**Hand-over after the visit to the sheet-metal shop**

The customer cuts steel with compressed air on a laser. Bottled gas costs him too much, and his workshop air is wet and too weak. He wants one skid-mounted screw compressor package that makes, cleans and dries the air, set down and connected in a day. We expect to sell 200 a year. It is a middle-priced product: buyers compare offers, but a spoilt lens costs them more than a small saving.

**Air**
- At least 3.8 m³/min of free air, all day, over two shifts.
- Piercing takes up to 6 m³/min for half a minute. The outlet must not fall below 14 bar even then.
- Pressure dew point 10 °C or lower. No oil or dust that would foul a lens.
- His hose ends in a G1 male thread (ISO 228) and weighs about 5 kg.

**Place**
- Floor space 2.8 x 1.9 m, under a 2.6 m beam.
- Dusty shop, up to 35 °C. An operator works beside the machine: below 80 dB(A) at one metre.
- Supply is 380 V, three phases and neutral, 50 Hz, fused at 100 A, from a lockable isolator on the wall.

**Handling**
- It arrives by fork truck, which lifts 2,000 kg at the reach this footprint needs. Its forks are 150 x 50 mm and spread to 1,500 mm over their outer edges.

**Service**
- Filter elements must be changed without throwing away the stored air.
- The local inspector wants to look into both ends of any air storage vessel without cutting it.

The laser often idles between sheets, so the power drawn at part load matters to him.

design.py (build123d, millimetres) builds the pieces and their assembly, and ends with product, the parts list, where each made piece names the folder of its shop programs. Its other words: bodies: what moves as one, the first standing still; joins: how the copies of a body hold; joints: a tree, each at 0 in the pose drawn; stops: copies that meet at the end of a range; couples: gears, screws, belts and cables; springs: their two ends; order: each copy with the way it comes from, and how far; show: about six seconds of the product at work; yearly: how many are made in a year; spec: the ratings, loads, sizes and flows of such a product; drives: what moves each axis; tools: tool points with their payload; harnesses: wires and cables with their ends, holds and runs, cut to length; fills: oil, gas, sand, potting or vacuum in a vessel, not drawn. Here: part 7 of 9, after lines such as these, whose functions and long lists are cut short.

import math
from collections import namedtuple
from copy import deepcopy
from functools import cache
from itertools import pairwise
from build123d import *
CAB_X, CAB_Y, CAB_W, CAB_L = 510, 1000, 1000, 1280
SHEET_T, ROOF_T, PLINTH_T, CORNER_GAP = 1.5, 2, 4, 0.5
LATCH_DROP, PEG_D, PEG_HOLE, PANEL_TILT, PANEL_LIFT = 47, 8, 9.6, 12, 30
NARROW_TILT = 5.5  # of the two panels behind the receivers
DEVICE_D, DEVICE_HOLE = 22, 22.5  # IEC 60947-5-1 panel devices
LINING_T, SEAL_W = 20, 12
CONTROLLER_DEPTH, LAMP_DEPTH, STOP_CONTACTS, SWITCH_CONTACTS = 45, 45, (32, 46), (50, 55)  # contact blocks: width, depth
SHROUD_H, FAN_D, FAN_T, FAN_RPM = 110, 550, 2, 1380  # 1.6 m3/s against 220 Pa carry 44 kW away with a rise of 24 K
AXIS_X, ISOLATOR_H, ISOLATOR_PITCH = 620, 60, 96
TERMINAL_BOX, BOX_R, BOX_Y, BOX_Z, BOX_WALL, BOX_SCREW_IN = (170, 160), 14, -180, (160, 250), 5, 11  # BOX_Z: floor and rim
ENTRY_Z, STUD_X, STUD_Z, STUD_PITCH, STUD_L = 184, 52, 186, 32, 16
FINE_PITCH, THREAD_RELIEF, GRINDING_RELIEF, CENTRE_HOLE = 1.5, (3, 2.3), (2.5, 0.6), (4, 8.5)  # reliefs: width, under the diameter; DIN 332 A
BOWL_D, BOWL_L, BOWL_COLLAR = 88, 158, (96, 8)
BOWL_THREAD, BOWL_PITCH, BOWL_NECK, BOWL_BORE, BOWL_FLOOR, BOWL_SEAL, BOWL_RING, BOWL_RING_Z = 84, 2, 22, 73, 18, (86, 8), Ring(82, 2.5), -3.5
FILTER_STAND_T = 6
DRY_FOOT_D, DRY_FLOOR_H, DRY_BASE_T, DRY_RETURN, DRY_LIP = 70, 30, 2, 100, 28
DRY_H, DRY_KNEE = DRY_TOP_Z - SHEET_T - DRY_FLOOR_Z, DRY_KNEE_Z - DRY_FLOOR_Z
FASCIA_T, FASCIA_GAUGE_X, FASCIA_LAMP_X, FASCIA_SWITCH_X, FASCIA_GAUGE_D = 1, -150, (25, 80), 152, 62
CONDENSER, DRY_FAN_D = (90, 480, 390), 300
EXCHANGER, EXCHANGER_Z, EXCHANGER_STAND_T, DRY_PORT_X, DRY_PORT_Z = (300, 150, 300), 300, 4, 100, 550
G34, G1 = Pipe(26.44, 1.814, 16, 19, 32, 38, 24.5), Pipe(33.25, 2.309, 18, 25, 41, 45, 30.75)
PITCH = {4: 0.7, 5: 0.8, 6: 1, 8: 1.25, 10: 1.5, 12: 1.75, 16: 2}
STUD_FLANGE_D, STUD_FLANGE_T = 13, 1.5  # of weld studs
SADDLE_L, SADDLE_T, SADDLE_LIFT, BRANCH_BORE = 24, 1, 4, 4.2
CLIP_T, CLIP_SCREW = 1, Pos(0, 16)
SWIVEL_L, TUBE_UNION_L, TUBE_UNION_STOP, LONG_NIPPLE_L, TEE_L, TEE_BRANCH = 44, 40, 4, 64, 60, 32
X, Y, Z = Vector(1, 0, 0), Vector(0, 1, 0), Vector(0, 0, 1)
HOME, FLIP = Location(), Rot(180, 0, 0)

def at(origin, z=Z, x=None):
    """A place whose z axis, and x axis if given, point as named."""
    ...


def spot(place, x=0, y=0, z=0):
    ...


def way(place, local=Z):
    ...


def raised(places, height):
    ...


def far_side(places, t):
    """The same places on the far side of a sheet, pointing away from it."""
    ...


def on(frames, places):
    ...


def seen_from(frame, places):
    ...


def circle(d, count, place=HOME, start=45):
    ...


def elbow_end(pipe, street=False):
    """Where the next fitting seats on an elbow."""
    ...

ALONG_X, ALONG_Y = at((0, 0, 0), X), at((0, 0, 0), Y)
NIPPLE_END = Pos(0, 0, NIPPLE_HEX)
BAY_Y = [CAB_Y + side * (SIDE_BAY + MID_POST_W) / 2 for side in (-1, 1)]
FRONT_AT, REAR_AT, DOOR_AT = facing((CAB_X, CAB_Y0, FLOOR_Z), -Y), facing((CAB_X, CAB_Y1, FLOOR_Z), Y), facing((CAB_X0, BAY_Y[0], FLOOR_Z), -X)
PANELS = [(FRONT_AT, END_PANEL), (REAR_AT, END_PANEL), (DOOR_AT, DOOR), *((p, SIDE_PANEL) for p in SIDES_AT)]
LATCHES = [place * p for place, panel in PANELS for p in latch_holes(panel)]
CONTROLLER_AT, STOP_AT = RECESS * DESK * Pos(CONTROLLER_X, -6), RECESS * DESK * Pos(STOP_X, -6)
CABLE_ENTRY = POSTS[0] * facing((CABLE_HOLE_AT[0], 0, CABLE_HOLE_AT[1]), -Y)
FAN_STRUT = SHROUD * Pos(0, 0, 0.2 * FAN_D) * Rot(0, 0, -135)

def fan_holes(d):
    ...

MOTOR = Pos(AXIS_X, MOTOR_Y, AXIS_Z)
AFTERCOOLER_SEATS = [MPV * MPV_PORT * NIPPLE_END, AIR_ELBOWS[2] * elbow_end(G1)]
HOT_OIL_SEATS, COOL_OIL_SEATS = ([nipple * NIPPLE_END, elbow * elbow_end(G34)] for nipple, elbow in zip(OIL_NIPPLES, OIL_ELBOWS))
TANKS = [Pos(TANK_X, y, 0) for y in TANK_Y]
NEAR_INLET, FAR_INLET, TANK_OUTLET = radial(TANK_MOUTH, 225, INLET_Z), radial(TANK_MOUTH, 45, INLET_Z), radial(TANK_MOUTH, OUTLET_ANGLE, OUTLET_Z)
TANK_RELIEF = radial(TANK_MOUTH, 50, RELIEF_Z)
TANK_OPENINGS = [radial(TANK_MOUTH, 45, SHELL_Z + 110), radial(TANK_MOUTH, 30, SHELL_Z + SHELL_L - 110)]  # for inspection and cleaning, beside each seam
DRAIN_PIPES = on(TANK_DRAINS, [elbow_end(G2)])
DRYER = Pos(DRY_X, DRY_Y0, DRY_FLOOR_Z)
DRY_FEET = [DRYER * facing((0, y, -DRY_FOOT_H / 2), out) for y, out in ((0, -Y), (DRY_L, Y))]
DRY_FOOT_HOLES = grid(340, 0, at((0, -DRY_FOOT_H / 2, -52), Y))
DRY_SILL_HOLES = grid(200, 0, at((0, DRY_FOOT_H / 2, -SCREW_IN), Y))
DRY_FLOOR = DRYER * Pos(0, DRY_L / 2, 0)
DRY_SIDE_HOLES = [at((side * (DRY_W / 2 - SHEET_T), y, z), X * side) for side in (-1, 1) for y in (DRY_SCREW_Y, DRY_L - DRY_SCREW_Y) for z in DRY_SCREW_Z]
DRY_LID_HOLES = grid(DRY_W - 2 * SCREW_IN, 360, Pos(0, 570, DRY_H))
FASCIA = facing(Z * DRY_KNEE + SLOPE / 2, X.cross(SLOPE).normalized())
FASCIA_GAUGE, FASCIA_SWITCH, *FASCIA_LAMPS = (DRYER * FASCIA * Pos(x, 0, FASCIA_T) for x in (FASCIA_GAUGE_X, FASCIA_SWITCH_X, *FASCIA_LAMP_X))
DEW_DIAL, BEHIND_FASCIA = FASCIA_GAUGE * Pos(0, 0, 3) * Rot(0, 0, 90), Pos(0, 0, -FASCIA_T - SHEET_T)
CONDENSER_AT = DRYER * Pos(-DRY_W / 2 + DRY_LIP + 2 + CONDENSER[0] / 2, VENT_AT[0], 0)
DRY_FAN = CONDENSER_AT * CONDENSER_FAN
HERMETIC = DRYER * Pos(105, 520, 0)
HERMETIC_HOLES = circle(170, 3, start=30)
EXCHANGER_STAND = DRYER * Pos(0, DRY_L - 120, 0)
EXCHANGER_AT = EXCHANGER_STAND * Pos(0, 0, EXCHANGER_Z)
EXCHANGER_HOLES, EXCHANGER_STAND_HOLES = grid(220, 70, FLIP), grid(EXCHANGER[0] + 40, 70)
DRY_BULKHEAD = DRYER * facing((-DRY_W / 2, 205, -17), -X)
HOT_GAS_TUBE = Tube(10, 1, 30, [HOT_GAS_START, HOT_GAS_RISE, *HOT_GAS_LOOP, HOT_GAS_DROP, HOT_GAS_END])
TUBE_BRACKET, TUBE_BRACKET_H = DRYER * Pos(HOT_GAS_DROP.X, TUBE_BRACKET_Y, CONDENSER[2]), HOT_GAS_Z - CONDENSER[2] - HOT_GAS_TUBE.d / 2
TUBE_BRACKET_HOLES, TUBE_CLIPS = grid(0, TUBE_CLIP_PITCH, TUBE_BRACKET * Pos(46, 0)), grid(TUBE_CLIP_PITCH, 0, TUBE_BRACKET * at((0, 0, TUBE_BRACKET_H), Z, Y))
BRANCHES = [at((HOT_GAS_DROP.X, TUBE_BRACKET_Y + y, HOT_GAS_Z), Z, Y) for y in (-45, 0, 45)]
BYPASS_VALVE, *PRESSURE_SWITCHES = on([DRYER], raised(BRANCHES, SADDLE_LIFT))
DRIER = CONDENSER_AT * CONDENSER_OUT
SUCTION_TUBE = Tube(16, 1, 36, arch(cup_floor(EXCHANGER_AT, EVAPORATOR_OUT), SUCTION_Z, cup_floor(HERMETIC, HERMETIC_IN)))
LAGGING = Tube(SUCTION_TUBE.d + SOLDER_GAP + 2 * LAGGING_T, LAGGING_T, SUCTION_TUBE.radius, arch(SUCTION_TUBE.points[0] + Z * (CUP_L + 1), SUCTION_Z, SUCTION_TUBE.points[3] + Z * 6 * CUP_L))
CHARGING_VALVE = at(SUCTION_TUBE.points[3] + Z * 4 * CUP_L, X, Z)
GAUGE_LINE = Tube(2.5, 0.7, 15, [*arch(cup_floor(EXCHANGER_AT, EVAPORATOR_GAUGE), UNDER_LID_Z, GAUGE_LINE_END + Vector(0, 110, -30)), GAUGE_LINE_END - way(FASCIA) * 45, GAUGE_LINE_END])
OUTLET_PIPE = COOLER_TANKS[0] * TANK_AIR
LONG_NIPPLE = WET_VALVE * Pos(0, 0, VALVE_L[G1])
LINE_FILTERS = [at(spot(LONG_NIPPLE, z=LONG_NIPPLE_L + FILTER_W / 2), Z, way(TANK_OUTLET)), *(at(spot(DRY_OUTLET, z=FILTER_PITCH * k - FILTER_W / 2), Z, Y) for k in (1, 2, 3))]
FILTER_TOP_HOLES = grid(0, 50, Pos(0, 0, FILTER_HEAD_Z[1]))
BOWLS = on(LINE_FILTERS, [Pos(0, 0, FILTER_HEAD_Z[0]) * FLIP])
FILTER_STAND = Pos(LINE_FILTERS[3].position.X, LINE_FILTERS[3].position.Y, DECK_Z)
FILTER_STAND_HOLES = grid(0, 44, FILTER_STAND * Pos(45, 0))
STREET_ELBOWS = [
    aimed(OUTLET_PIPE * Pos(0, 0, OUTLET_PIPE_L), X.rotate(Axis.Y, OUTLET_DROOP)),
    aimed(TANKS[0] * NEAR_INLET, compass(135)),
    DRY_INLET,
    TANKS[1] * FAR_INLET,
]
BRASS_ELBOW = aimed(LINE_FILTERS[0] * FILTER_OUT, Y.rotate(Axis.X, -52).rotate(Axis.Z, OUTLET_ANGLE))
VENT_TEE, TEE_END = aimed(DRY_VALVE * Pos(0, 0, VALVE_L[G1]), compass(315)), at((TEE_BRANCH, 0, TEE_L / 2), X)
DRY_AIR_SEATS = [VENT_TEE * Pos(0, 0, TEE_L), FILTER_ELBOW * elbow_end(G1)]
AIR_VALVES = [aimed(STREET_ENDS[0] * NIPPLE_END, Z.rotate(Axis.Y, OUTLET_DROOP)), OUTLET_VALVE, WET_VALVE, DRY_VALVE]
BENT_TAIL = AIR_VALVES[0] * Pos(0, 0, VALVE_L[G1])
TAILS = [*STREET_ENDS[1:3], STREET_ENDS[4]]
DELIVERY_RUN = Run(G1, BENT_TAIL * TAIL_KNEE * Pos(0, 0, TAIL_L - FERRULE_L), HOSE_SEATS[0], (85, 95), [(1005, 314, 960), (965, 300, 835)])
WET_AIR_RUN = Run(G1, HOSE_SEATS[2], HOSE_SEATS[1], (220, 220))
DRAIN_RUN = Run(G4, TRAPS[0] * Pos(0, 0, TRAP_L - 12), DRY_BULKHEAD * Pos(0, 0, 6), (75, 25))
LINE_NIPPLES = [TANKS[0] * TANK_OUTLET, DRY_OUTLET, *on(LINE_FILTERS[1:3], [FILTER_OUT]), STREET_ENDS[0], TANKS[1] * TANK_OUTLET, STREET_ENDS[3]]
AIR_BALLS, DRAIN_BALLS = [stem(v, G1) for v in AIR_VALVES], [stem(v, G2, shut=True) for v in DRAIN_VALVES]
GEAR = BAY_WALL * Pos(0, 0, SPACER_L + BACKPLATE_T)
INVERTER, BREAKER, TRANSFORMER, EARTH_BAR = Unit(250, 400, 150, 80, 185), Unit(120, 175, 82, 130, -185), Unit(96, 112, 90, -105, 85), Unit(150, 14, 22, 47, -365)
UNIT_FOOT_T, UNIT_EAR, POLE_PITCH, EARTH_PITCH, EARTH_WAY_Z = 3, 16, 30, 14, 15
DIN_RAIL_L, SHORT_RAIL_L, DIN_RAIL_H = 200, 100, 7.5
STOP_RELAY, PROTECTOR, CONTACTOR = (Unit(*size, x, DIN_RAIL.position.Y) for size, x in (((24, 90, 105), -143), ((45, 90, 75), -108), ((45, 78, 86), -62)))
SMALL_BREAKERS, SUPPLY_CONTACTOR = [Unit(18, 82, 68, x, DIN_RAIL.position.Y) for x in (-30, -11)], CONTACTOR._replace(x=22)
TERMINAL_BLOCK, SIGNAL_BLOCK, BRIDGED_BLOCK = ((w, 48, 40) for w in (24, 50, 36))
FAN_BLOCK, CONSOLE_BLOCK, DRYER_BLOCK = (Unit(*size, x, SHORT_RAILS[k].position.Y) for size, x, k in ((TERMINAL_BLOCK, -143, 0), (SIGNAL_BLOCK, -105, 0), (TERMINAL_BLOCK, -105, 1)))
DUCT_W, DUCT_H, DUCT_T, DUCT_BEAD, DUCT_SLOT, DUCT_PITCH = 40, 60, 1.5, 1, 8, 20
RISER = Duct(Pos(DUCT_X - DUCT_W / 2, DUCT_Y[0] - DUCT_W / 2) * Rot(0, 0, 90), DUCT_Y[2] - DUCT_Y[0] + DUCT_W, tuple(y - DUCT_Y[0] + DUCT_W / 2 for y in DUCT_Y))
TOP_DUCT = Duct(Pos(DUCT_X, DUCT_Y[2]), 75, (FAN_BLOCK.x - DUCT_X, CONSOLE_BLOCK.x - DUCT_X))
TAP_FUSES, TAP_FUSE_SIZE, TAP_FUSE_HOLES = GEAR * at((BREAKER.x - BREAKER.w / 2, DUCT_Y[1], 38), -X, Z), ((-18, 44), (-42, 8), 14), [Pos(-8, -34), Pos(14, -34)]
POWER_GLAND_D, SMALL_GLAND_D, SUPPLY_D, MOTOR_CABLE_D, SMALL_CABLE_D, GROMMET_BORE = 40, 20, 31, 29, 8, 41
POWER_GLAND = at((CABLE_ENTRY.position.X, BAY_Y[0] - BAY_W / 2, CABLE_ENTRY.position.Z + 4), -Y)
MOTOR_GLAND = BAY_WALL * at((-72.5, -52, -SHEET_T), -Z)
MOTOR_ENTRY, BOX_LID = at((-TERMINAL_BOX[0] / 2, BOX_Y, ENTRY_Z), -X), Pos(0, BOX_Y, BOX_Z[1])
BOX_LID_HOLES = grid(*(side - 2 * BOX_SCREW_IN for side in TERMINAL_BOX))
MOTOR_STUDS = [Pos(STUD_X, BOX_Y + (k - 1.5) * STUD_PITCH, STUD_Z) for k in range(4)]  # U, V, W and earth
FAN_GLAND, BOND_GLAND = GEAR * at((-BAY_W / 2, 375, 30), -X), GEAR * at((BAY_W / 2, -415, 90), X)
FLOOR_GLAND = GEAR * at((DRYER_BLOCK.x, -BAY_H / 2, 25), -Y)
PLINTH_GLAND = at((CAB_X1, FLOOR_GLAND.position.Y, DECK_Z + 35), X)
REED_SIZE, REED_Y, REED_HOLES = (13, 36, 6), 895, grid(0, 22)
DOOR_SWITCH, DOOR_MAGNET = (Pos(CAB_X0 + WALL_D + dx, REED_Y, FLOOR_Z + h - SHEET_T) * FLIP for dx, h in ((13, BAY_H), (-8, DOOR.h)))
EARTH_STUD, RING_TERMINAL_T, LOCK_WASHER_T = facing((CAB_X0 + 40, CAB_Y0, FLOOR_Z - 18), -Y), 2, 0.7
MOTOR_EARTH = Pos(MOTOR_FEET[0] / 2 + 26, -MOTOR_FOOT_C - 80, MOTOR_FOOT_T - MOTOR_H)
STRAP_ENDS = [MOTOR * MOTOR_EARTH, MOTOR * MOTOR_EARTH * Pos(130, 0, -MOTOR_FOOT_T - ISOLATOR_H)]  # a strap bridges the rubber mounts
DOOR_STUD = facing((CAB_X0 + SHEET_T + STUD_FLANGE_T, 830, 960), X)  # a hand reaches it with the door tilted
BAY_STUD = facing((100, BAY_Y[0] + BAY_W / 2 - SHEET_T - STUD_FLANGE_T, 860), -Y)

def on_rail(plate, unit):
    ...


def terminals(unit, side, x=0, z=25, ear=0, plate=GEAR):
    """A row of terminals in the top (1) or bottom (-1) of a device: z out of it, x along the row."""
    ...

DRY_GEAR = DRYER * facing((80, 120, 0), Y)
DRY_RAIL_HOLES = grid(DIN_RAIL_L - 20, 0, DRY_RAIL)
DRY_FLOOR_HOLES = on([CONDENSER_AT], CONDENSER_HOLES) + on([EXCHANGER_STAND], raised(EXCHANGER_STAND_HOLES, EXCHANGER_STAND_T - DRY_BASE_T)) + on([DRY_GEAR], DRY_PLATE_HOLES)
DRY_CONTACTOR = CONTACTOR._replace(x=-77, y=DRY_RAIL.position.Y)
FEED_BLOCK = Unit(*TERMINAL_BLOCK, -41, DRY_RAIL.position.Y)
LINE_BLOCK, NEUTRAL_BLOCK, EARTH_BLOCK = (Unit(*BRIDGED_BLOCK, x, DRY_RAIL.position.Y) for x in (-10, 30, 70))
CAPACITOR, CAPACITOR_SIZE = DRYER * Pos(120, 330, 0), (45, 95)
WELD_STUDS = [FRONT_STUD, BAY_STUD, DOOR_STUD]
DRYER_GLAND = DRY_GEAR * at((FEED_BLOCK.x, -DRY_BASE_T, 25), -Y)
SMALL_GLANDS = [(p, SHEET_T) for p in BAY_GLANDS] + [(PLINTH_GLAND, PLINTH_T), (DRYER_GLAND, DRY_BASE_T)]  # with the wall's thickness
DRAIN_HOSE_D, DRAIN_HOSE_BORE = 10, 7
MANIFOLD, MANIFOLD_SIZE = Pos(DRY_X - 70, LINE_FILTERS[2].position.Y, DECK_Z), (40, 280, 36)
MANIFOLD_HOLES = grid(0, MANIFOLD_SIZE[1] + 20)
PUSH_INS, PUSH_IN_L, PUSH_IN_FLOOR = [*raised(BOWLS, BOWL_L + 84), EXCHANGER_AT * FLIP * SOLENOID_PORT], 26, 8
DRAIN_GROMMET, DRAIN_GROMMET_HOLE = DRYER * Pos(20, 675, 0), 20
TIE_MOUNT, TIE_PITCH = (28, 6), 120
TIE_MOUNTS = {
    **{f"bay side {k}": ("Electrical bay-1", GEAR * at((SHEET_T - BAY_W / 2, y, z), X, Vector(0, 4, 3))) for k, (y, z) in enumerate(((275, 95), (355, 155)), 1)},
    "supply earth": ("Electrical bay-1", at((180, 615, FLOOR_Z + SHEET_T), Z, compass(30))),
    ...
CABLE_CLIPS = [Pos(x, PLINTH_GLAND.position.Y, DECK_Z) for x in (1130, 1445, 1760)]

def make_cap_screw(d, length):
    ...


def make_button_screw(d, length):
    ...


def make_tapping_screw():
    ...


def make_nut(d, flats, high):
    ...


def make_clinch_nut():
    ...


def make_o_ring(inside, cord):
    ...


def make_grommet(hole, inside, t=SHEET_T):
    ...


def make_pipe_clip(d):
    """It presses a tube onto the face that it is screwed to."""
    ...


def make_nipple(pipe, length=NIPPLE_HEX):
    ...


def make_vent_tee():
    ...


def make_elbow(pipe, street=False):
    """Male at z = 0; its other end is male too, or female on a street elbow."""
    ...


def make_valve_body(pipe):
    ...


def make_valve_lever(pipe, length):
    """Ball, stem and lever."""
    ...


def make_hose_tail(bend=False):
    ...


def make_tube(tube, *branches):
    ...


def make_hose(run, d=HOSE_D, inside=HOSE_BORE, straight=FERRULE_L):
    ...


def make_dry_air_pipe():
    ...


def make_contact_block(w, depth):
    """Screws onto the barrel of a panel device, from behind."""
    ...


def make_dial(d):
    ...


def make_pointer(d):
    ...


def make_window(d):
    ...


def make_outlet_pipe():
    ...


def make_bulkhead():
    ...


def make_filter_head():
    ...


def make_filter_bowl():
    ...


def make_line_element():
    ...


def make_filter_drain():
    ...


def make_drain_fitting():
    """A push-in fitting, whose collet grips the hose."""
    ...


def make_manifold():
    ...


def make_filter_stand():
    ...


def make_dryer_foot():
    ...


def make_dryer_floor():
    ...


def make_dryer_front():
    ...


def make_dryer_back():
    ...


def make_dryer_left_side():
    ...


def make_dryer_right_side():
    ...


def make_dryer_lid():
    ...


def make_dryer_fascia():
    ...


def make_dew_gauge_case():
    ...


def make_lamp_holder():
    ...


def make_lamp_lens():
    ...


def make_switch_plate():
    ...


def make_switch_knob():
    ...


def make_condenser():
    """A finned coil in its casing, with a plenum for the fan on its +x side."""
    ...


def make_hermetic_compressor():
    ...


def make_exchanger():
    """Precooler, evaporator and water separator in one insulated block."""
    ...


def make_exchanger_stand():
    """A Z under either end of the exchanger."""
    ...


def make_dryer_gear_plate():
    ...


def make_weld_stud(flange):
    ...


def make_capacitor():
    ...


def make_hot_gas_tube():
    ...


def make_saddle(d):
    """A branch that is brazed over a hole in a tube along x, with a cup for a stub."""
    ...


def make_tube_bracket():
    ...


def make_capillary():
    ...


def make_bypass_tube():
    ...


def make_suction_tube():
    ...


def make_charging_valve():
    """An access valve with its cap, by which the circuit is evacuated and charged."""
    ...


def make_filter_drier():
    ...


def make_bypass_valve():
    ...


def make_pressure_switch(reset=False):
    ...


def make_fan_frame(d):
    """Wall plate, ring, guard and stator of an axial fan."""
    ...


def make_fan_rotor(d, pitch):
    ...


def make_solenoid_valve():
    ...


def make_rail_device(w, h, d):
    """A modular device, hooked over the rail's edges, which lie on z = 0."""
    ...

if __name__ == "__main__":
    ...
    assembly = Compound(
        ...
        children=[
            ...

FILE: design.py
            DRAIN_RUN.start * make_hose(DRAIN_RUN, DRAIN_HOSE_D, DRAIN_HOSE_BORE, 14),  # Drain tube-1
            # Air line
            OUTLET_PIPE * make_outlet_pipe(),  # Outlet pipe-1
            *[p * make_elbow(G1, True) for p in STREET_ELBOWS],  # Street elbow
            BRASS_ELBOW * make_elbow(G1, True),  # Brass elbow-1
            *[p * make_nipple(G1) for p in LINE_NIPPLES],  # Line nipple
            LONG_NIPPLE * make_nipple(G1, LONG_NIPPLE_L),  # Long nipple-1
            VENT_TEE * make_vent_tee(),  # Vent tee-1
            *[p * make_valve_body(G1) for p in AIR_VALVES],  # Air valve
            *[p * make_valve_lever(G1, 100) for p in AIR_BALLS],  # Air lever
            BENT_TAIL * make_hose_tail(True),  # Bent tail-1
            *[p * make_hose_tail() for p in TAILS],  # Hose tail
            DELIVERY_RUN.start * make_hose(DELIVERY_RUN),  # Delivery hose-1
            WET_AIR_RUN.start * make_hose(WET_AIR_RUN),  # Wet air hose-1
            HOME * make_dry_air_pipe(),  # Dry air pipe-1
            *[p * make_filter_head() for p in LINE_FILTERS],  # Filter head
            *[p * make_filter_bowl() for p in BOWLS],  # Filter bowl
            *[p * make_o_ring(*BOWL_RING) for p in raised(BOWLS, BOWL_RING_Z)],  # Bowl ring
            *[p * make_line_element() for p in BOWLS],  # Line element
            *[p * make_filter_drain() for p in raised(BOWLS, BOWL_L)],  # Filter drain
            *[p * make_drain_fitting() for p in PUSH_INS],  # Drain fitting
            MANIFOLD * make_manifold(),  # Drain manifold-1
            *[p * make_cap_screw(8, 12) for p in on([MANIFOLD], raised(MANIFOLD_HOLES, 4))],  # Manifold screw
            FILTER_STAND * make_filter_stand(),  # Filter stand-1
            *[p * make_cap_screw(8, 20) for p in raised(FILTER_STAND_HOLES, FILTER_STAND_T)],  # Stand screw
            *[p * make_cap_screw(6, 16) for p in on(LINE_FILTERS[3:], raised(FILTER_TOP_HOLES, FILTER_STAND_T))],  # Filter head screw
            # Dryer
            *[p * make_dryer_foot() for p in DRY_FEET],  # Dryer foot
            DRY_FLOOR * make_dryer_floor(),  # Dryer floor-1
            *[p * make_cap_screw(8, 16) for p in on(DRY_FEET, raised(DRY_FOOT_HOLES, DRY_BASE_T))],  # Dryer foot screw
            DRYER * make_dryer_front(),  # Dryer front-1
            DRYER * make_dryer_back(),  # Dryer back-1
            *[p * make_tapping_screw() for p in on(DRY_FEET, raised(DRY_SILL_HOLES, SHEET_T))],  # Dryer sill screw
            DRYER * make_dryer_left_side(),  # Dryer left side-1
            DRYER * make_dryer_right_side(),  # Dryer right side-1
            *[p * make_tapping_screw() for p in on([DRYER], raised(DRY_SIDE_HOLES, SHEET_T))],  # Dryer side screw
            DRYER * Pos(0, 0, DRY_H) * make_dryer_lid(),  # Dryer lid-1
            *[p * make_tapping_screw() for p in on([DRYER], raised(DRY_LID_HOLES, SHEET_T))],  # Dryer lid screw
            DRYER * FASCIA * make_dryer_fascia(),  # Dryer fascia-1
            FASCIA_GAUGE * make_dew_gauge_case(),  # Dew gauge case-1
            DEW_DIAL * make_dial(FASCIA_GAUGE_D - 2),  # Dew gauge dial-1
            DEW_DIAL * make_pointer(FASCIA_GAUGE_D - 2),  # Dew gauge pointer-1
            DEW_DIAL * make_window(FASCIA_GAUGE_D - 2),  # Dew gauge window-1
            FASCIA_GAUGE * BEHIND_FASCIA * FLIP * make_nut(FASCIA_GAUGE_D, 70, 6),  # Dew gauge nut-1
            FASCIA_LAMPS[0] * make_lamp_holder(),  # Alarm lamp-1
            FASCIA_LAMPS[0] * make_lamp_lens(),  # Alarm lens-1
            FASCIA_LAMPS[1] * make_lamp_holder(),  # Run lamp-1
            FASCIA_LAMPS[1] * make_lamp_lens(),  # Run lens-1
            *[p * make_nut(DEVICE_D, 27, 5) for p in on(FASCIA_LAMPS, [BEHIND_FASCIA * FLIP])],  # Lamp nut
            FASCIA_SWITCH * make_switch_plate(),  # Switch plate-1
            FASCIA_SWITCH * make_switch_knob(),  # Switch knob-1
            FASCIA_SWITCH * BEHIND_FASCIA * make_contact_block(*SWITCH_CONTACTS),  # Switch contacts-1
            DRY_BULKHEAD * make_bulkhead(),  # Drain bulkhead-1
            DRY_BULKHEAD * Pos(0, 0, -DRY_BASE_T) * FLIP * make_nut(14, 17, 4),  # Bulkhead nut-1
            CONDENSER_AT * make_condenser(),  # Condenser-1
            DRY_FAN * make_fan_frame(DRY_FAN_D),  # Dryer fan frame-1
            DRY_FAN * make_fan_rotor(DRY_FAN_D, 24),  # Dryer fan rotor-1
            *[p * make_button_screw(6, 10) for p in on([DRY_FAN * Pos(0, 0, FAN_T)], fan_holes(DRY_FAN_D))],  # Dryer fan screw
            HERMETIC * make_hermetic_compressor(),  # Refrigerant compressor-1
            *[p * make_clinch_nut() for p in on(on([HERMETIC], raised(HERMETIC_HOLES, -DRY_BASE_T)), [FLIP])],  # Compressor nut
            *[p * make_cap_screw(6, 35) for p in on([HERMETIC], raised(HERMETIC_HOLES, 26))],  # Compressor screw
            *[p * make_exchanger_stand() for p in circle(0, 2, EXCHANGER_STAND, 0)],  # Exchanger stand
            EXCHANGER_AT * make_exchanger(),  # Exchanger-1
            *[p * make_button_screw(6, 12) for p in on([EXCHANGER_AT], raised(EXCHANGER_HOLES, EXCHANGER_STAND_T))],  # Exchanger screw
            EXCHANGER_AT * FLIP * make_solenoid_valve(),  # Dryer drain-1
            DRYER * make_hot_gas_tube(),  # Hot gas tube-1
            DRYER * make_capillary(),  # Capillary-1
            DRYER * make_bypass_tube(),  # Bypass tube-1
            DRYER * make_suction_tube(),  # Suction tube-1
            DRYER * make_tube(LAGGING),  # Suction lagging-1
            DRYER * CHARGING_VALVE * make_saddle(SUCTION_TUBE.d),  # Suction saddle-1
            DRYER * CHARGING_VALVE * Pos(0, 0, SADDLE_LIFT) * make_charging_valve(),  # Charging valve-1
            DRYER * make_tube(GAUGE_LINE),  # Gauge line-1
            DRIER * make_filter_drier(),  # Filter drier-1
            BYPASS_VALVE * make_bypass_valve(),  # Bypass valve-1
            PRESSURE_SWITCHES[0] * make_pressure_switch(reset=True),  # High pressure switch-1
            PRESSURE_SWITCHES[1] * make_pressure_switch(),  # Fan switch-1
            *[p * make_saddle(HOT_GAS_TUBE.d) for p in on([DRYER], BRANCHES)],  # Hot gas saddle
            TUBE_BRACKET * make_tube_bracket(),  # Tube bracket-1
            *[p * make_tapping_screw() for p in raised(TUBE_BRACKET_HOLES, DRY_BASE_T)],  # Tube bracket screw
            *[p * make_pipe_clip(HOT_GAS_TUBE.d) for p in TUBE_CLIPS],  # Tube clip
            *[p * make_cap_screw(8, 16) for p in on(raised(TUBE_CLIPS, 2 * CLIP_T), [CLIP_SCREW])],  # Tube clip screw
            *[p * make_nut(8, 13, 6.8) for p in far_side(on(TUBE_CLIPS, [CLIP_SCREW]), DRY_BASE_T)],  # Tube clip nut
            *[p * make_tapping_screw() for p in raised(DRY_FLOOR_HOLES, DRY_BASE_T)],  # Dryer floor screw
            DRY_GEAR * make_dryer_gear_plate(),  # Dryer gear plate-1
            *[p * make_tapping_screw() for p in on([DRY_GEAR], raised(DRY_RAIL_HOLES, 1))],  # Dryer rail screw
            on_rail(DRY_GEAR, DRY_CONTACTOR) * make_rail_device(*DRY_CONTACTOR[:3]),  # Dryer contactor-1
            *[p * make_rail_device(*BRIDGED_BLOCK) for p in [on_rail(DRY_GEAR, unit) for unit in (LINE_BLOCK, NEUTRAL_BLOCK, EARTH_BLOCK)]],  # Distribution block
            CAPACITOR * make_capacitor(),  # Capacitor-1
            CAPACITOR * Pos(0, 0, -DRY_BASE_T) * FLIP * make_nut(8, 13, 6.8),  # Capacitor nut-1
            *[p * make_weld_stud(STUD_FLANGE_T) for p in WELD_STUDS],  # Earth stud
            *[p * make_nut(5, 8, 5) for p in raised(WELD_STUDS, RING_TERMINAL_T)],  # Earth nut
            DRAIN_GROMMET * make_grommet(DRAIN_GROMMET_HOLE, DRAIN_HOSE_D, DRY_BASE_T),  # Drain grommet-1
        ]
    )

# ============================================================ product

S235, DC01, P355, IRON, AL, BRASS = "mild steel S235", "steel DC01", "pressure vessel steel P355", "cast iron", "aluminium 6061-T6", "brass C360"
A356, C45, CRMO, SS304, DX51D, AL_SHEET = "aluminium A356", "steel C45", "alloy steel 42CrMo4", "stainless steel 304", "galvanised steel DX51D", "aluminium 5052-H32"
WHITE, DRY_WHITE, PLINTH_GREY, SKID_GREY = "#f6f6f2 paint", "#f6f7fb paint", "#7483a2 paint", "#7b8794 paint"
TANK_BLUE, AIR_END_BLUE, MOTOR_GREY, SEP_BLACK, LEVER_BLUE = "#7391b4 paint", "#35577d paint", "#5d7480 paint", "#2a2c30 paint", "#16307e plastic"
BLACK, GREY, RED, RUBBER, ZINC, STAINLESS = "black plastic", "light grey plastic", "#e0141c plastic", "black rubber", "zinc steel", "stainless steel"
MAIN_MOTOR = "permanent-magnet motor IEC 180M B35, 380 V 37 kW, 3000 rpm, 118 Nm, service factor 1.15 on an inverter, with thermistors"
FAN, SMALL_FAN = "axial fan 550 with motor and guard, 380 V 1100 W", "axial fan 300 with motor and guard, 220 V 90 W"
LATCH, STOP, SWITCH = "quarter-turn latch with lock", "emergency stop button 22, latching", "rotary main switch, red on yellow, with detent"
CONTROL, WAX = "compressor controller with 7 inch screen, 24 V 10 W", "wax actuator 70 C, stroke 10, 150 N"
GAUGE, DEW_GAUGE = "pressure gauge 100, 25 bar, G1/4", "evaporating pressure gauge 63"
AIR_VALVE, DRAIN_VALVE, WELD_OUTLET = "ball valve Rp1, PN40", "ball valve G1/2, PN40", "forged set-through weld outlet"
AIR_CLEANER = "air filter 6 m3/min with 2 micron element and mounting band"


def thread(male, d, pitch, start, end, place=HOME):
    return {"male": male, "d": d, "pitch": pitch, "from": spot(place, z=start), "to": spot(place, z=end)}


def stud_thread(pipe, place=HOME):
    return thread(True, pipe.d, pipe.pitch, 0, -pipe.length, place)


def port_thread(pipe, place=HOME):
    return thread(False, pipe.d, pipe.pitch, 0, -pipe.length - 2, place)


def made(folder, material, finish, *threads):
    return {"folder": folder, "material": material, "finish": finish} | ({"threads": threads} if threads else {})


def bought(name, finish, grams, *threads, **more):
    return {"bought": name, "finish": finish, "grams": grams, **more} | ({"threads": threads} if threads else {})


def o_ring(seal):
    return {"bought": f"ORING {seal.bore}x{seal.cord}", "material": "rubber FKM"}


def foam_strip(t, length, gap, grams):
    return bought(f"self-adhesive EPDM foam strip {SEAL_W} x {t} x {length:g}, pressed to {gap}", "black foam", grams, material="foam")


def socket(size, pipe, grams, finish, kind="weld socket"):
    return bought(f"{kind} {size}", finish, grams, port_thread(pipe), material=S235)


def nipple(size, pipe, grams):
    return bought(f"hexagon nipple {size}", ZINC, grams, stud_thread(pipe), stud_thread(pipe, NIPPLE_END * FLIP))


def elbow(size, pipe, grams, street=False, finish=ZINC):
    end = port_thread(pipe, elbow_end(pipe, street)) if street else stud_thread(pipe, elbow_end(pipe) * FLIP)
    return bought(f"{'street' if street else 'adjustable'} elbow {size}", finish, grams, stud_thread(pipe), end)


def hose_line(name, run, grams):
    ends = (port_thread(run.pipe, p * FLIP) for p in seen_from(run.start, [run.start, run.end]))
    return bought(f"{name}, convoluted PTFE in rubber-covered braid, with swivel nuts", RUBBER, grams, *ends, flexible=True)


def copies(name, last, first=1):
    return [f"{name}-{k}" for k in range(first, last + 1)]


def put(names, source=Z, travel=60):
    return {"put": [names] if isinstance(names, str) else names, "from": source, "travel": travel}


def fit(name, places, travel=30, only=None, behind=False):
    """Steps that bring the copies of a piece in, each along the z of its place."""
    ways = {}
    for k, place in enumerate(places, 1):
        if only is None or k in only:
            ways.setdefault(tuple(round(c, 6) for c in way(place, -Z if behind else Z)), []).append(f"{name}-{k}")
    return [put(names, source, travel) for source, names in ways.items()]


def tuck(name, places, travel, aside):
    """Steps for copies that come in from the side, one by one, and then go home along the z of their place."""
    return [{"put": [f"{name}-{k}"], "path": [way(place) * travel, *aside(place)]} for k, place in enumerate(places, 1)]


def swung(step, place, angle):
    """The same step, ending in a turn about the z of the place."""
    return step | {"turn": {"at": place.position, "axis": way(place), "angle": angle}}


def off_axis(place):
    return [X * math.copysign(150, place.position.X - AXIS_X)]


def out_of_plinth(place):
    return [X * math.copysign(110, CAB_X - place.position.X), -Z * 100]


def out_of_post(place):
    return [X * math.copysign(45, CAB_X - place.position.X), Y * math.copysign(140, BAY_Y[1] - place.position.Y)]


def group(name, first, *steps):
    return {"group": name, "steps": [{"put": [first] if isinstance(first, str) else first}, *steps]}


def joined(how, base, *names):
    return [[name, base, how] for name in names]


def joint(name, kind, place, span=None, base="frame", **more):
    """A joint along the z of a place; the body that it moves has its name."""
    return {"name": name, "type": kind, "on": base, "moves": name, "at": place.position, "axis": way(place), **more} | ({"range": span} if span else {})


def spring(copy, body, place, fixed, moving, base="frame"):
    return {"copy": copy, "from": [base, spot(place, z=fixed)], "to": [body, spot(place, z=moving)]}


def bearing(name, n=1):
    return [f"{name} bearing outer-{n}", f"{name} bearing inner-{n}"]  # the inner rings of roller bearings are shrunk on by themselves


MOTOR_THREADS = [
    thread(False, POWER_GLAND_D, FINE_PITCH, 0, -12, MOTOR_ENTRY),
    thread(False, 6, PITCH[6], 0, -12, MOTOR_EARTH),
    *(thread(False, 6, PITCH[6], 0, -14, BOX_LID * hole) for hole in BOX_LID_HOLES),
    *(thread(True, 8, PITCH[8], 0, STUD_L, stud) for stud in MOTOR_STUDS),
]
NUT_POSTS = ["Entry post-1", "Corner post-1", "Corner post-2", "Corner post-3", "Middle post-1", "Entry post-1"]  # each takes the next two post nuts
SEAL_POSTS = ["Entry post-1", *copies("Corner post", 3), "Middle post-1", "Entry post-1", "Corner post-3", "Middle post-1", "Corner post-1", "Middle post-2", "Middle post-2", "Corner post-2"]
RAIL_DEVICES = {
    "DIN rail-1": ["Stop relay-1", "Fan protector-1", "Fan contactor-1", "Control breaker-1", "Circuit breaker-1", "Supply contactor-1"],
    "Short rail-1": ["Terminal-1", "Console terminal-1"],
    "Short rail-2": ["Terminal-2"],
    "DIN rail-2": ["Dryer contactor-1", "Terminal-3", *copies("Distribution block", 3)],
}
DUCTS = ["Riser duct-1", *copies("Cross duct", 2), "Top duct-1"]
DUCT_LIDS = [duct.replace("-", " lid-") for duct in DUCTS]
CABINET_PIPES = [("Aftercooler pipe-1", "Air pipe nut", 1, AFTERCOOLER_SEATS), ("Hot oil pipe-1", "Oil pipe nut", 1, HOT_OIL_SEATS), ("Cool oil pipe-1", "Oil pipe nut", 3, COOL_OIL_SEATS)]
LINE_PIPE = ("Dry air pipe-1", "Air pipe nut", 3, DRY_AIR_SEATS)
HOT_GAS_BRANCHES = ["Bypass valve-1", "High pressure switch-1", "Fan switch-1"]
# The six lift-off panels: body, sheet, lining, how far it tilts
PANEL_NAMES = [
    ("intake panel", "Intake panel-1", [], PANEL_TILT),
    ("rear panel", "Rear panel-1", ["Rear lining-1"], PANEL_TILT),
    ("electrical door", "Electrical door-1", [], PANEL_TILT),
    ("service panel", "Side panel-1", ["Side lining-1"], PANEL_TILT),
    ("motor panel", "Side panel-2", ["Side lining-2"], NARROW_TILT),
    ("air end panel", "Side panel-3", ["Side lining-3"], NARROW_TILT),
]
PANEL_MATS = {  # studs, mat, bars, nuts
    "Intake panel-1": [copies("Mat stud", 6), ["Filter mat-1"], copies("Mat bar", 3), copies("Mat nut", 6)],
    "Rear panel-1": [copies("Mat stud", 12, 7), ["Filter mat-2"], copies("Mat bar", 6, 4), copies("Mat nut", 12, 7)],
    "Electrical door-1": [copies("Mat stud", 16, 13), ["Door mat-1"], copies("Door mat bar", 2), copies("Mat nut", 16, 13)],
}
panel_bodies, panel_joints, panel_joins, panel_steps = {}, [], [], []
for k, ((name, sheet, lining, tilt), (place, _)) in enumerate(zip(PANEL_NAMES, PANELS)):
    pair, out, sill = (2 * k + 1, 2 * k + 2), way(place), place * Pos(0, 0, -2 * SHEET_T) * ALONG_X
    body, knob, nut, cam = ([f"Latch {piece}-{n}" for n in pair] for piece in ("body", "knob", "nut", "cam"))
    interlock = ["Door magnet-1", *copies("Switch rivet", 4, 3)] * (place is DOOR_AT)
    mat = PANEL_MATS.get(sheet, [])
    earth = ["Earth stud-3", "Earth nut-3"] * (place is DOOR_AT)  # each earth nut comes off again to take its lug
    panel_bodies |= {name: [sheet, *lining, *earth, *sum(mat, []), *body, *nut, *interlock]} | {f"latch {n}": [f"Latch knob-{n}", f"Latch cam-{n}"] for n in pair}
    # A panel has no hinge: it rocks on its pegs, and is hung or lifted away with its latches open
    panel_joints.append(joint(name, "hinge", sill, [0, tilt], lifts_off=True, holds_by="hand", after={f"latch {n}": 90 for n in pair}))
    panel_joints += [joint(f"latch {n}", "hinge", LATCHES[n - 1], [0, 90], name, holds_by=[f"Latch body-{n}", f"Latch knob-{n}"]) for n in pair]
    panel_joins += joined("glue", sheet, *lining)
    panel_steps += [group(name, sheet, *(put(p, -out) for p in lining + earth + mat), *(put(p, -Z, 15) for p in interlock), put(body + knob, out), put(nut, -out), put(cam, -out))]
    panel_steps += [swung(put(f"@{name}", Z, PANEL_LIFT), sill, PANEL_TILT - 2)]


def stuck(*carriers):
    """Steps that stick the tie mounts on these copies."""
    return fit("Tie mount", [place for _, place in TIE_MOUNTS.values()], 15, [k for k, (carrier, _) in enumerate(TIE_MOUNTS.values(), 1) if carrier in carriers])


def glands(*numbers):
    places = [place for place, _ in SMALL_GLANDS]
    return fit("Small gland", places, only=numbers) + fit("Small gland nut", places, 15, numbers, behind=True)


def clipped(rail, side):
    """Steps that slide the devices onto a rail, the farthest first."""
    return [put(device, side, DIN_RAIL_L if rail.startswith("DIN") else SHORT_RAIL_L) for device in RAIL_DEVICES[rail]]


def receiver_joins(n):
    return [
        *joined("weld", f"Receiver shell-{n}", *copies("Inspection socket", 2 * n, 2 * n - 1), f"Nameplate bracket-{n}", f"Relief socket-{n}", f"Gauge socket-{n}", *copies("Air socket", 3 * n, 3 * n - 2)),
        *joined("weld", f"Girth weld-{2 * n - 1}", f"Receiver shell-{n}", f"Top head-{n}"),
        *joined("weld", f"Girth weld-{2 * n}", f"Receiver shell-{n}", f"Bottom head-{n}"),
        [f"Backing ring-{2 * n - 1}", f"Receiver shell-{n}", "weld"],
        [f"Backing ring-{2 * n}", f"Receiver shell-{n}", "weld"],
        *joined("weld", f"Bottom head-{n}", f"Drain socket-{n}", *copies("Leg cheek", 6 * n, 6 * n - 5)),
        *(j for k in range(3 * n - 2, 3 * n + 1) for j in joined("weld", f"Leg foot-{k}", *copies("Leg cheek", 2 * k, 2 * k - 1))),
        [f"Lug-{n}", f"Top head-{n}", "weld"],
        *joined("press", f"Gauge case-{n}", f"Gauge dial-{n}", f"Gauge pointer-{n}", f"Gauge window-{n}"),
    ]


def receiver_steps(n):
    along = way(DRAIN_PIPES[n - 1])
    return group(
        f"receiver {n}",
        f"Receiver shell-{n}",
        *fit("Air socket", on(TANKS, [NEAR_INLET, FAR_INLET, TANK_OUTLET]), only=range(3 * n - 2, 3 * n + 1)),
        put(f"Relief socket-{n}", way(TANK_RELIEF)),
        put([f"Gauge socket-{n}", f"Nameplate bracket-{n}"], -X),
        *fit("Inspection socket", on(TANKS, TANK_OPENINGS), only=(2 * n - 1, 2 * n)),
        # The weld metal is listed before each head, though it is laid once the head is tacked on
        *(put(name) for name in (f"Backing ring-{2 * n - 1}", f"Girth weld-{2 * n - 1}", f"Top head-{n}")),
        put(f"Lug-{n}"),
        *(put(name, -Z) for name in (f"Backing ring-{2 * n}", f"Girth weld-{2 * n}", f"Bottom head-{n}")),
        put([f"Drain socket-{n}", *copies("Leg cheek", 6 * n, 6 * n - 5)], -Z),
        put(copies("Leg foot", 3 * n, 3 * n - 2), -Z),
        *fit("Inspection plug", on(TANKS, TANK_OPENINGS), only=(2 * n - 1, 2 * n)),
        put(f"Nameplate-{n}", -X),
        put(copies("Nameplate rivet", 4 * n, 4 * n - 3), -X),
        put([f"Gauge {piece}-{n}" for piece in ("case", "dial", "pointer", "window")], -X),
        put(f"Drain tee-{n}", -Z),
        put([f"Drain valve-{n + 3}", f"Drain lever-{n + 3}"], -along, 20),
        *(put([f"{piece}-{n}" for piece in step], along, 20) for step in (["Drain pipe"], ["Drain union"], ["Drain valve", "Drain lever"], ["Strainer"], ["Drain trap"])),
    )


def line_filter_steps(n):
    return [
        group(f"bowl {n}", f"Filter bowl-{n}", put(f"Bowl ring-{n}"), put(f"Filter drain-{n}", -Z), put(f"Drain fitting-{n}", -Z)),
        group(f"line filter {n}", f"Filter head-{n}", put(f"Line element-{n}", -Z), put(f"@bowl {n}", -Z, 180)),
    ]


def piped(name, nut, first, seats, *aside):
    """A pipe takes its nuts before its ends are flared, and then goes onto its first stud."""
    return [group(name, name, *(put(f"{nut}-{k}", -way(seat), 20) for k, seat in enumerate(seats, first))), {"put": [f"@{name}"], "path": [way(seats[0]) * 25, *aside]}]


def laid(*names):
    """Hoses are bent into place, and then their ends are made fast."""
    return [{"put": [name], "in_place": "threaded"} for name in names]  # air hoses are crimped to their tails beforehand




def end(copy, by, place, pitch=0, **more):
    """Wires leave along the z of the place, and stand in a row along its x."""
    return {"on": copy, "by": by, "at": place.position, "out": way(place), "row": way(place, X), **more} | ({"pitch": pitch} if pitch else {})


def lug(copy, d, stud, out):
    """A ring terminal on the stud or screw that stands along the z of the place."""
    return end(copy, f"ring M{d}", at(stud.position, out, way(stud)))


def strip(place):
    return {"by": "strip", "at": place.position, "along": way(place)}


def fork(point, along):
    return {"at": point, "along": along}


def gland(place, copy=None):
    copy = copy or f"Small gland-{[p is place for p, _ in SMALL_GLANDS].index(True) + 1}"
    return {"by": copy, "at": spot(place, z=4), "along": way(place)}


def ties(d, *names):
    """Ties round a bundle of that size, on the mounts of these names."""
    return {name: {"tie": f"Tie mount-{k}", "at": spot(place, z=TIE_MOUNT[1] + d / 2), "along": way(place, X)} for k, (name, (_, place)) in enumerate(TIE_MOUNTS.items(), 1) if name in names}


def beside(mount, along, off):
    """A point to lead a cable by, clear of the flanges round a tie mount."""
    return spot(TIE_MOUNTS[mount][1], along, 0, off)


def tie_row(name):
    return [mount for mount in TIE_MOUNTS if mount[:-2] == name]


def tied(holds):
    """A run that lies straight along a row of ties."""
    return [step for hold in holds for step in (TIE_PITCH, hold)][1:]


def clip(copy, place, d):
    return {"by": copy, "at": spot(place, z=CLIP_T + d / 2), "along": way(place, X)}


def dressed(*via, **more):
    return {"via": list(via), "dressed": True, **more}


def wires(a, b, size, amps, nets, first=(1, 1)):
    """Wires between neighbouring pins of two ends; nets: {net: colour}."""
    return [[net, f"{a}.{first[0] + k}", f"{b}.{first[1] + k}", f"{size} mm2 {colour}", 0 if net == "PE" else amps] for k, (net, colour) in enumerate(nets.items())]


def chain(net, wire, amps, *pins):
    return [[net, a, b, wire, amps] for a, b in pairwise(pins)]


def cable(kind, d, a, b, amps, nets, first=1):
    cores = [[net, str(first + k), str(1 + k), colour, {"PE": 0, "N": DRYER_AMPS, **dict.fromkeys(THERMISTOR_NETS, 0.01)}.get(net, amps)] for k, (net, colour) in enumerate(nets.items())]
    return {"kind": kind, "d": d, "from": a, "to": b, "cores": cores}


def harness(name, after, ends, holds, runs, wire_list=(), cables=()):
    return {"name": name, "after": after, "ends": ends, "holds": holds, "runs": runs, "wires": list(wire_list), "cables": list(cables)}


def phases(*nets):
    return dict(zip(nets, ("brown", "black", "grey")))


def earth_way(k, side):
    return terminals(EARTH_BAR, side, k * EARTH_PITCH, EARTH_WAY_Z)

def controller_socket(kind, x, y):
    return end("Controller-1", kind, CONTROLLER_AT * Pos(x, y, -CONTROLLER_DEPTH) * FLIP)


def coil_lead(copy, valve):
    return end(copy, "lead", valve * at((58, 0, 26), X))


# Supply: 380 V 3N, 50 Hz, 82 A, from the user's lockable wall isolator through the grommet to the main breaker (90 A).
#   Inverter 74 A; from it the motor, 78 A, on the screened motor cable, which also brings back its thermistors.
#   Fuses of 16 A on the main breaker's taps protect the 4 mm2 wires to fan, dryer and control.
#   Cooling fan 2.4 A, through its protector and contactor, on the fan cable.
#   Dryer 220 V 5.6 A, from L3 and N through its circuit breaker (10 A) and the supply contactor, on the dryer cable. Its switch feeds the timed drain,
#   the fan through the fan switch, and the compressor's contactor through the high pressure switch, which trips to the alarm lamp.
# Control: 24 V 4 A, one side earthed, from the transformer behind the control breaker (1 A).
#   Controller 1.2 A on the console cable. It reads both transducers and the probe and feeds both solenoids (field cables),
#   switches the fan's contactor, and sets the inverter's speed on the signal cable.
#   Stop button and door switch stand in series on both channels of the stop relay, which cuts the inverter's two STO inputs, the fan's
#   contactor and the dryer's supply contactor, and tells the controller. It pulls in again only on the controller's reset key,
#   and only if both contactors have dropped.
# Earth: from the bar to inverter, motor, fan, transformer, plinth and the dryer's bridged earth block; from the backplate by its screws to the bay and its door.
MAINS_AMPS, INVERTER_AMPS, MOTOR_AMPS, FAN_AMPS, DRYER_AMPS = 82, 74, 78, 2.4, 5.6
PE, NEUTRAL, LINES = {"PE": "green-yellow"}, {"N": "blue"}, phases("L1", "L2", "L3")
MOTOR_NETS, FAN_NETS, DRYER_NETS = phases("U", "V", "W") | PE, phases("FAN U", "FAN V", "FAN W"), {"DRYER L": "brown", "DRYER N": "blue"}
CONSOLE_NETS = {"24V": "red", "0V": "blue", "FAN ON": "brown", "FAN OK": "grey", "RESET": "green", "READY": "yellow"}
LOOP_NETS, THERMISTOR_NETS = {"DOOR 1": "white", "DOOR 2": "pink", "STOP 1": "violet", "STOP 2": "black"}, {"PTC 1": "white", "PTC 2": "red"}
BREAKER_IN, BREAKER_OUT = terminals(BREAKER, -1, z=35, ear=UNIT_EAR), terminals(BREAKER, 1, POLE_PITCH / 2, 35, UNIT_EAR)
INVERTER_IN, INVERTER_OUT, INVERTER_EARTH = (terminals(INVERTER, -1, x, z, UNIT_EAR) for x, z in ((65, 70), (-62, 120), (-24, 20)))
INVERTER_STOP, INVERTER_SIGNAL = (GEAR * at((INVERTER.x - INVERTER.w / 2, y, z), -X) for y, z in ((TOP_DUCT.place.position.Y, DUCT_H / 2), (340, 75)))
BAY_STEP, ROOF_STEP, DRYER_STEP = "Bay screw-1", "Earth screw-1", "Gauge line-1"

power_harnesses = [
    harness(
        "Supply",
        ROOF_STEP,
        {
            "mains": {"by": "open", "at": spot(CABLE_ENTRY, y=4), "out": Y},
            "strip": strip(POWER_GLAND * Pos(0, 0, -25) * FLIP),
            "breaker": end("Main breaker-1", "ferrule", BREAKER_IN, POLE_PITCH),
            "earth": end("Earth bar-1", "ferrule", earth_way(2, -1)),
        },
        {"gland": gland(POWER_GLAND, "Power gland-1")} | ties(10.5, "supply earth"),
        [["mains", 129, "gland", 30, "strip"], {"via": ["strip", 235, "breaker"], "cover": "sleeve"}, ["strip", 150, "supply earth", 110, "earth"]],
        wires("strip", "breaker", 35, DRYER_AMPS, NEUTRAL) + wires("strip", "breaker", 35, MAINS_AMPS, LINES, (2, 2)) + wires("strip", "earth", 35, 0, PE, (5, 1)),
        [cable("5x35 cable", SUPPLY_D, "mains", "strip", MAINS_AMPS, NEUTRAL | LINES | PE)],
    ),
    harness(
        "Inverter feed",
        BAY_STEP,
        {"breaker": end("Main breaker-1", "ferrule", BREAKER_OUT, POLE_PITCH), "inverter": end("Inverter-1", "ferrule", INVERTER_IN, POLE_PITCH)},
        {},
        [["breaker", 115, "inverter"]],
        wires("breaker", "inverter", 35, INVERTER_AMPS, LINES),
    ),
    harness(
        "Inverter earth",
        BAY_STEP,
        {"bar": end("Earth bar-1", "ferrule", earth_way(1, 1)), "inverter": end("Inverter-1", "ferrule", INVERTER_EARTH)},
        ties(7.5, *tie_row("plate")),
        [["bar", 56, "plate 1", 240, "plate 2", 59, "inverter"]],
        wires("bar", "inverter", 16, 0, PE),
    ),
    harness(
        "Plinth earth",
        "Cable grommet-1",
        {"bar": end("Earth bar-1", "ferrule", earth_way(3, -1)), "stud": lug("Plinth-1", 6, EARTH_STUD, (X + Z).normalized())},
        {"gland": gland(BOND_GLAND)} | ties(8, "plinth earth", "entry"),
        [["bar", 110, "plinth earth", 94, "gland"], {"via": ["gland", 70, "entry", 195, spot(CABLE_ENTRY, 0, -16, -30), spot(CABLE_ENTRY, 0, -16, 15), "stud"], "cover": "shrink"}],
        wires("bar", "stud", 16, 0, PE),
    ),
    harness(
        "Door earth",
        "Cable grommet-1",
        {"bay": lug("Earth stud-2", 5, BAY_STUD, -Z), "door": lug("Earth stud-3", 5, DOOR_STUD, -Z)},
        {},
        [["bay", 450, "door"]],
        wires("bay", "door", 6, 0, {"PE": "green-yellow flex"}),
    ),
    harness(
        "Motor cable",
        BAY_STEP,
        {"inverter": end("Inverter-1", "ferrule", INVERTER_OUT, 25), "bay strip": strip(MOTOR_GLAND * Pos(0, 0, -30) * FLIP), "box strip": strip(MOTOR * MOTOR_ENTRY * Pos(0, 0, -18) * FLIP)}
        | {net: lug("Motor-1", 8, MOTOR * stud, -X) for net, stud in zip(MOTOR_NETS, MOTOR_STUDS)}
        | {"thermistor input": end("Inverter-1", "ferrule", terminals(INVERTER, -1, -105, 60, UNIT_EAR), 5), "thermistors": end("Motor-1", "ferrule", MOTOR * at((-30, BOX_Y - TERMINAL_BOX[1] / 2 + BOX_WALL, 225), Y), 5)},
        {"bay gland": gland(MOTOR_GLAND, "Motor gland-1"), "box gland": gland(MOTOR * MOTOR_ENTRY, "Motor gland-2")},
        [["inverter", 180, "bay strip", 34, "bay gland", 247, "box gland", 22, "box strip"], ["thermistor input", 110, "bay strip"], ["box strip", 100, "thermistors"]]
        + [["box strip", length, net] for net, length in zip(MOTOR_NETS, (125, 113, 113, 125))],
        [
            *wires("inverter", "bay strip", 35, MOTOR_AMPS, MOTOR_NETS),
            *(wires("box strip", net, 35, MOTOR_AMPS, {net: colour}, (k, 1))[0] for k, (net, colour) in enumerate(MOTOR_NETS.items(), 1)),
            *wires("thermistor input", "bay strip", 1.5, 0.01, THERMISTOR_NETS, (1, 5)),
            *wires("box strip", "thermistors", 1.5, 0.01, THERMISTOR_NETS, (5, 1)),
        ],
        [cable("4x35+2x1.5 screened cable", MOTOR_CABLE_D, "bay strip", "box strip", MOTOR_AMPS, MOTOR_NETS | {net: f"{colour} 1.5 mm2" for net, colour in THERMISTOR_NETS.items()})],
    ),
    harness(
        "Earth strap",
        BAY_STEP,
        {"motor": lug("Motor-1", 6, STRAP_ENDS[0], X), "plinth": lug("Plinth-1", 6, STRAP_ENDS[1], -X)},
        {},
        [["motor", 150, "plinth"]],
        wires("motor", "plinth", 16, 0, PE),
    ),
    harness(
        "Fan cable",
        ROOF_STEP,
        {"block": end("Terminal-1", "ferrule", terminals(FAN_BLOCK, 1), 6), "fan": end("Fan frame-1", "lead", FAN_STRUT * at((0.08 * FAN_D, 0, 12), X))},
        {"gland": gland(FAN_GLAND)}
        | {f"strut {k}": {"tie": "Fan frame-1", "at": spot(FAN_STRUT, r * FAN_D, 0, 2 + SMALL_CABLE_D / 2), "along": way(FAN_STRUT, X)} for k, r in enumerate((0.47, 0.27), 1)},
        [["block", 140, "gland", 340, "strut 1", 111, "strut 2", 109, "fan"]],
        cables=[cable("4x1.5 cable", SMALL_CABLE_D, "block", "fan", FAN_AMPS, FAN_NETS | PE)],
    ),
    harness(
        "Dryer cable",
        DRYER_STEP,
        {"bay": end("Terminal-2", "ferrule", terminals(DRYER_BLOCK, -1), 6), "dryer": end("Terminal-3", "ferrule", terminals(FEED_BLOCK, -1, plate=DRY_GEAR), 6)},
        {"bay gland": gland(FLOOR_GLAND), "plinth gland": gland(PLINTH_GLAND), "dryer gland": gland(DRYER_GLAND)}
        | {f"clip {k}": clip(f"Cable clip-{k}", place, SMALL_CABLE_D) for k, place in enumerate(CABLE_CLIPS, 1)}
        | ties(SMALL_CABLE_D, *tie_row("under floor")),
        [
            ["bay", 60, "bay gland", 830, FLOOR_GLAND.position + Vector(60, 0, -65), "plinth gland", 125, "clip 1", 315, "clip 2", 315, "clip 3"],
            ["clip 3", 620, spot(CABLE_CLIPS[2], 90, -30, 50), spot(CABLE_CLIPS[2], 180, -70, 75), spot(CABLE_CLIPS[2], 300, -130, 75), "under floor 1"],
            [*tied(tie_row("under floor")), 310, "dryer gland", 111, "dryer"],
        ],
        cables=[cable("3x1.5 cable", SMALL_CABLE_D, "bay", "dryer", DRYER_AMPS, DRYER_NETS | PE)],
    ),
]

# The backplate: each row of terminals leads into the duct beside it
PANEL_TAILS = {47: 87, 68: 100}  # from the middle of a device to the middle of the duct, by the height of its terminals
PANEL_DEVICES = {  # copy, unit, pitch and height of its terminals
    "loop": ("Stop relay-1", STOP_RELAY, 5, 68),
    "relay": ("Stop relay-1", STOP_RELAY, 5, 47),
    "protector": ("Fan protector-1", PROTECTOR, 10, 47),
    "contactor": ("Fan contactor-1", CONTACTOR, 8, 47),
    "control breaker": ("Control breaker-1", SMALL_BREAKERS[0], 9, 47),
    "dryer breaker": ("Circuit breaker-1", SMALL_BREAKERS[1], 9, 47),
    "supply": ("Supply contactor-1", SUPPLY_CONTACTOR, 8, 47),
}
panel_ends = {f"{name} {row}": end(copy, "ferrule", terminals(unit, side, z=z), pitch) for name, (copy, unit, pitch, z) in PANEL_DEVICES.items() for row, side in (("in", 1), ("out", -1))} | {
    "taps": end("Tap fuses-1", "ferrule", TAP_FUSES * Pos(0, 0, TAP_FUSE_SIZE[2]), 9),
    "earth": end("Earth bar-1", "ferrule", earth_way(-2, 1), EARTH_PITCH),
    "transformer": end("Transformer-1", "ferrule", terminals(TRANSFORMER, 1, z=32, ear=UNIT_EAR), 8),
    "fan block": end("Terminal-1", "ferrule", terminals(FAN_BLOCK, -1), 6),
    "console block": end("Console terminal-1", "ferrule", terminals(CONSOLE_BLOCK, -1), 6),
    "dryer block": end("Terminal-2", "ferrule", terminals(DRYER_BLOCK, 1), 6),
    "torque off": end("Inverter-1", "ferrule", INVERTER_STOP, 5),
    "door": end("Door switch-1", "lead", DOOR_SWITCH * at((REED_SIZE[0] / 2, 0, REED_SIZE[2] / 2), X)),
}


def along_duct(copy, duct, rows):
    """A fork in the duct beside each row, the runs between the forks, and the tails, whose lengths the rows give."""
    middle = GEAR * duct.place * Pos(0, 0, DUCT_H / 2)
    forks = {f"{copy} fork {k}": fork(spot(middle, x), way(middle, X)) for k, x in enumerate(duct.gaps, 1)}
    trunk = [dressed(a, round((forks[b]["at"] - forks[a]["at"]).length), b) | {"in": copy} for a, b in pairwise(forks)]
    tails = [dressed(min(forks, key=lambda name: (forks[name]["at"] - panel_ends[row]["at"]).length), length, row) for row, length in rows.items()]
    return forks, trunk + tails


LOWER_CORNER, MIDDLE_TEE, UPPER_TEE = (spot(GEAR * RISER.place, x, 0, DUCT_H / 2) for x in RISER.gaps)
panel_holds = ties(5, *tie_row("bay side")) | {"middle tee": fork(MIDDLE_TEE, Z), "upper tee": fork(UPPER_TEE, Y)}
panel_runs = [
    dressed("Cross duct-2 fork 1", 199, LOWER_CORNER, "middle tee", 326, "upper tee") | {"in": "Riser duct-1"},
    dressed("middle tee", 35, "Cross duct-1 fork 1"),
    dressed("upper tee", 33, "Top duct-1 fork 1"),
    ["upper tee", 125, "bay side 1", 100, "bay side 2", 125, "door"],
]
